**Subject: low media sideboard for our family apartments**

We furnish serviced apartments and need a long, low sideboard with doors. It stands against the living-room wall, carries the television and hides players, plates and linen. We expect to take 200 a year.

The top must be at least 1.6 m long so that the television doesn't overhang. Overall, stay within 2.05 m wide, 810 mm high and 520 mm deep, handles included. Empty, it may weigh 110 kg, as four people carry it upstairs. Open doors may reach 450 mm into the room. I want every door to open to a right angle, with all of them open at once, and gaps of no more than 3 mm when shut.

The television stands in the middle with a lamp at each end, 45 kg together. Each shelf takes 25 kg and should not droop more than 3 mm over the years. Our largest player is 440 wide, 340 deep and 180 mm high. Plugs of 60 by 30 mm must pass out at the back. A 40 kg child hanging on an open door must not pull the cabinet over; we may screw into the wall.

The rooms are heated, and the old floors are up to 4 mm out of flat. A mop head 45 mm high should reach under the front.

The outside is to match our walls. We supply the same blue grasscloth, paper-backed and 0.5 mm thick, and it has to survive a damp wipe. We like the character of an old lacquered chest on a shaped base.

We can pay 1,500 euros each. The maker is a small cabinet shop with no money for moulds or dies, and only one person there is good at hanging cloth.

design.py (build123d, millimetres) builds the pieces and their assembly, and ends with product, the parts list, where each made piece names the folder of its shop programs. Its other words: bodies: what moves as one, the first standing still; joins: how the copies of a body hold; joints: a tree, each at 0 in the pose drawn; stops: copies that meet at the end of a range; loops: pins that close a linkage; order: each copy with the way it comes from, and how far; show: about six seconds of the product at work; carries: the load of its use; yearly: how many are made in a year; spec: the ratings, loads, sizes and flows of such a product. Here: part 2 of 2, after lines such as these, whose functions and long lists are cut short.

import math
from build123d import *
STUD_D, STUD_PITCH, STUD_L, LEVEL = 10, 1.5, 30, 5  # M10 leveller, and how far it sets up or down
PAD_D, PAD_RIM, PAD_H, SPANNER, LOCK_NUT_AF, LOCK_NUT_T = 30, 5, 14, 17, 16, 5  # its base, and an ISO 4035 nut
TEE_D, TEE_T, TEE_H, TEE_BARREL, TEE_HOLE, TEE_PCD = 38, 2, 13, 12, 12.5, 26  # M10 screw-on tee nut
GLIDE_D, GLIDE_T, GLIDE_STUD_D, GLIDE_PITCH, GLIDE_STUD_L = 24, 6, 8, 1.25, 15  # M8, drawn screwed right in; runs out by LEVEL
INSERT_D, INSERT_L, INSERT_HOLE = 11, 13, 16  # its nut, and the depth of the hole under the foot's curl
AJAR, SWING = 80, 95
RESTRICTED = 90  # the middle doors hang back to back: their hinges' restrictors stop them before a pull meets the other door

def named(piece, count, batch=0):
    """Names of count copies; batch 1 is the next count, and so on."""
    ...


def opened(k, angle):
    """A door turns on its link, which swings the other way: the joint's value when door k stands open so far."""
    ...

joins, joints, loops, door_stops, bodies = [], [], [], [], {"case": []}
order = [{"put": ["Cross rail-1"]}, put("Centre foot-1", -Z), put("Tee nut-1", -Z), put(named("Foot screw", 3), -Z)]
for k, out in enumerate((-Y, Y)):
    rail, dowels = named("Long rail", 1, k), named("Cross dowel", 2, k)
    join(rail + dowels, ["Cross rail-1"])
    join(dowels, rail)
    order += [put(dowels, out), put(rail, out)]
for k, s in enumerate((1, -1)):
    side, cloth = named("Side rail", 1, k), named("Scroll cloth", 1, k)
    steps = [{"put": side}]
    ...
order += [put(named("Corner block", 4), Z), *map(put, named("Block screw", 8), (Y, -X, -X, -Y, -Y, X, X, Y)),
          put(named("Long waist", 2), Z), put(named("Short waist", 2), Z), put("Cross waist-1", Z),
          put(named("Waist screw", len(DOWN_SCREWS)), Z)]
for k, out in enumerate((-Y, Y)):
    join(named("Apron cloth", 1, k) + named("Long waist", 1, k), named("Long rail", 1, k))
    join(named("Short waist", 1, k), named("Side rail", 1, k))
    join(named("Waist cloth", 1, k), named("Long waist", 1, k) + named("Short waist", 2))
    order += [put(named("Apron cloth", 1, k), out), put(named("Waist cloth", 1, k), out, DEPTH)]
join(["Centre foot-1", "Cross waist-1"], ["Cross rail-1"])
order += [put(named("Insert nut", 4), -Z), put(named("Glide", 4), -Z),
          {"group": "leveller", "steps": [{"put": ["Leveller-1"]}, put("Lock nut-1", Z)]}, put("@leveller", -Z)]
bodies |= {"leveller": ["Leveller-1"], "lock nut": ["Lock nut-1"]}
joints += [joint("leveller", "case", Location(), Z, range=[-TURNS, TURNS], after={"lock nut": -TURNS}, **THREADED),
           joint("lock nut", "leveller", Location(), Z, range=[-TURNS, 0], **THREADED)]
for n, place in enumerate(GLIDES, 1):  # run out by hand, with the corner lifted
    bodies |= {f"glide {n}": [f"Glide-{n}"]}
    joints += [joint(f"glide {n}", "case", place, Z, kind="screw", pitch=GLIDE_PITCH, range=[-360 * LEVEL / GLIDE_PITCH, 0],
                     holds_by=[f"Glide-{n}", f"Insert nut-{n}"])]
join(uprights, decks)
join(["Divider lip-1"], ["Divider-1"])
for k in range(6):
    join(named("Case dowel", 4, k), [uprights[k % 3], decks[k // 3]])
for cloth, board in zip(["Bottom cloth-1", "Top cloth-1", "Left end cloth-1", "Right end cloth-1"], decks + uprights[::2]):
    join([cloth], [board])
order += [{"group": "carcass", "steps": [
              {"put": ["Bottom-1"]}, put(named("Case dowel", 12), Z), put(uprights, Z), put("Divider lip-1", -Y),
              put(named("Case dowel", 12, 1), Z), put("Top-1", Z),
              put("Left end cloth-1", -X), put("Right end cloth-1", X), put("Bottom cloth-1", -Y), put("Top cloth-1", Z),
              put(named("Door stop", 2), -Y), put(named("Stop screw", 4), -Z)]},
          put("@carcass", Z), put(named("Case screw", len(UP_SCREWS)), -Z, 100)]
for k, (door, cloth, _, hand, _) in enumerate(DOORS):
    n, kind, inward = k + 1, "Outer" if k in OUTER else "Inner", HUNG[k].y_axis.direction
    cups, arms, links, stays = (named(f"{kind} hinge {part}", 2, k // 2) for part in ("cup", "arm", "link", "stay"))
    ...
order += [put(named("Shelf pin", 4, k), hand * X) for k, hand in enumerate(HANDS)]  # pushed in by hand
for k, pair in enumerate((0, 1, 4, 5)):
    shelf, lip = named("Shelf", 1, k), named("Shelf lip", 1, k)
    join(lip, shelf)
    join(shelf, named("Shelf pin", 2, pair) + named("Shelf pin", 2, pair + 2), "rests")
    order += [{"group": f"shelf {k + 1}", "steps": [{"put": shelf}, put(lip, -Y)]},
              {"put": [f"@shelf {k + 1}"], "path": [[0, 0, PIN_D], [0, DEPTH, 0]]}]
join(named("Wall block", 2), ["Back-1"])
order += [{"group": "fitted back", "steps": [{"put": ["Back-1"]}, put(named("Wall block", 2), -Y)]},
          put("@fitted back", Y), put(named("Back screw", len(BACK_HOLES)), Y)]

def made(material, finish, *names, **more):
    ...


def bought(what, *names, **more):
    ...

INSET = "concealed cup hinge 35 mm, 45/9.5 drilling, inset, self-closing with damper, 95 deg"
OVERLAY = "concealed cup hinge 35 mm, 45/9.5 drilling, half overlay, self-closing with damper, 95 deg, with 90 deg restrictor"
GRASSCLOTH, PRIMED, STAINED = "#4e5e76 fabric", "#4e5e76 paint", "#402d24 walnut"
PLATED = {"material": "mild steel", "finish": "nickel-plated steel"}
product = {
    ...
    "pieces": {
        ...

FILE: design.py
        **made("beech", PRIMED, "Right foot", "Left foot", "Long rail", "Side rail", "Cross rail", "Centre foot",
               "Long waist", "Short waist", "Cross waist"),
        **made("plywood", PRIMED, "Corner block"),

        **made("fabric", GRASSCLOTH, "Top cloth", "Bottom cloth", "Left end cloth", "Right end cloth", "Left door cloth",
               "Right door cloth", "Waist cloth", "Apron cloth", "Scroll cloth"),
        **made("brass C360", "brass", "Pull post", "Door stop"),
        **made("brass C260", "brass", "Pull ring", set=True),
        **{f"{kind} hinge {part}": {"bought": what, "grams": grams, **PLATED} for kind, what in (("Outer", INSET), ("Inner", OVERLAY))
           for part, grams in (("arm", 40), ("cup", 19), ("link", 4), ("stay", 4))},
        **bought("shelf support with plate, 5 mm pin, 12 x 14, 20 kg", "Shelf pin", material="zamak", finish="nickel", grams=6.2),
        **bought("wood dowel 8 x 40, beech, fluted", "Case dowel", "Cross dowel", "Rail dowel", "Side dowel",
                 material="beech", finish="beech", grams=1.3),
        **bought("adjustable furniture glide M8 x 15, nylon base 24 x 6 with notched rim, 150 kg", "Glide",
                 material="zinc steel", finish="dark grey plastic", grams=10,
                 threads=[{"male": True, "d": GLIDE_STUD_D, "pitch": GLIDE_PITCH, "from": [0, 0, GLIDE_T], "to": [0, 0, GLIDE_T + GLIDE_STUD_L]}]),
        **bought("screw-in insert nut M8 x 13 for an 11 mm hole", "Insert nut", material="mild steel", finish="zinc steel", grams=4.6,
                 threads=[{"male": False, "d": GLIDE_STUD_D, "pitch": GLIDE_PITCH, "from": [0, 0, 0], "to": [0, 0, INSERT_L]}]),
        **bought("leveller plate nut M10, flange 38 with three countersunk holes", "Tee nut", material="mild steel", finish="zinc steel", grams=19,
                 threads=[{"male": False, "d": STUD_D, "pitch": STUD_PITCH, "from": [0, 0, -TEE_T], "to": [0, 0, TEE_H - TEE_T]}]),
        **bought("furniture leveller M10 x 30, nylon base 30 with hexagon 17, 250 kg", "Leveller", material="zinc steel", finish="zinc steel", grams=26,
                 threads=[{"male": True, "d": STUD_D, "pitch": STUD_PITCH, "from": [0, 0, PAD_H], "to": [0, 0, PAD_H + STUD_L]}]),
        **bought("ISO4035 M10", "Lock nut"),
        **bought("WOOD 3x25", "Back screw", "Stop screw"),
        **bought("WOOD 3.5x16", "Cup screw", "Plate screw"),
        **bought("WOOD 4x45", "Waist screw", "Case screw", "Block screw", "Foot screw"),
        **bought("ISO7045 M4x25", "Pull screw"),
        **bought("spring lock washer M4, DIN 127 B, 4.1 x 7.6 x 0.9", "Lock washer", material="zinc steel", finish="zinc steel", grams=0.19),
        **bought("large washer ISO7093 M4, 12 x 1, zinc steel", "Washer", material="mild steel", finish="zinc steel", grams=0.8),
    },
    "bodies": bodies,
    "joins": joins,
    "joints": joints,
    "loops": loops,
    "stops": door_stops,
    "order": order,
    "show": [{"move": {"ring 1": 60, "ring 4": 60}, "seconds": 0.5},
             {"move": {"door 1": opened(0, SWING), "door 4": opened(3, SWING), "door 2": opened(1, RESTRICTED)}, "seconds": 1.5},
             {"move": {"ring 1": 0, "ring 4": 0, "ring 3": 60}, "seconds": 0.5},
             {"move": {"door 3": opened(2, RESTRICTED), "ring 3": 0}, "seconds": 1},
             {"move": {"door 1": 0, "door 2": opened(1, 0), "door 3": 0, "door 4": 0}, "seconds": 1.5},
             {"move": {"door 2": 0}, "seconds": 1}],
    "carries": [{"on": ["Top-1"], "newtons": 500}, {"on": named("Shelf", 4), "newtons": 4 * 320}],
    "spec": {"size": [1829, None, None], "grams": 97000},
}
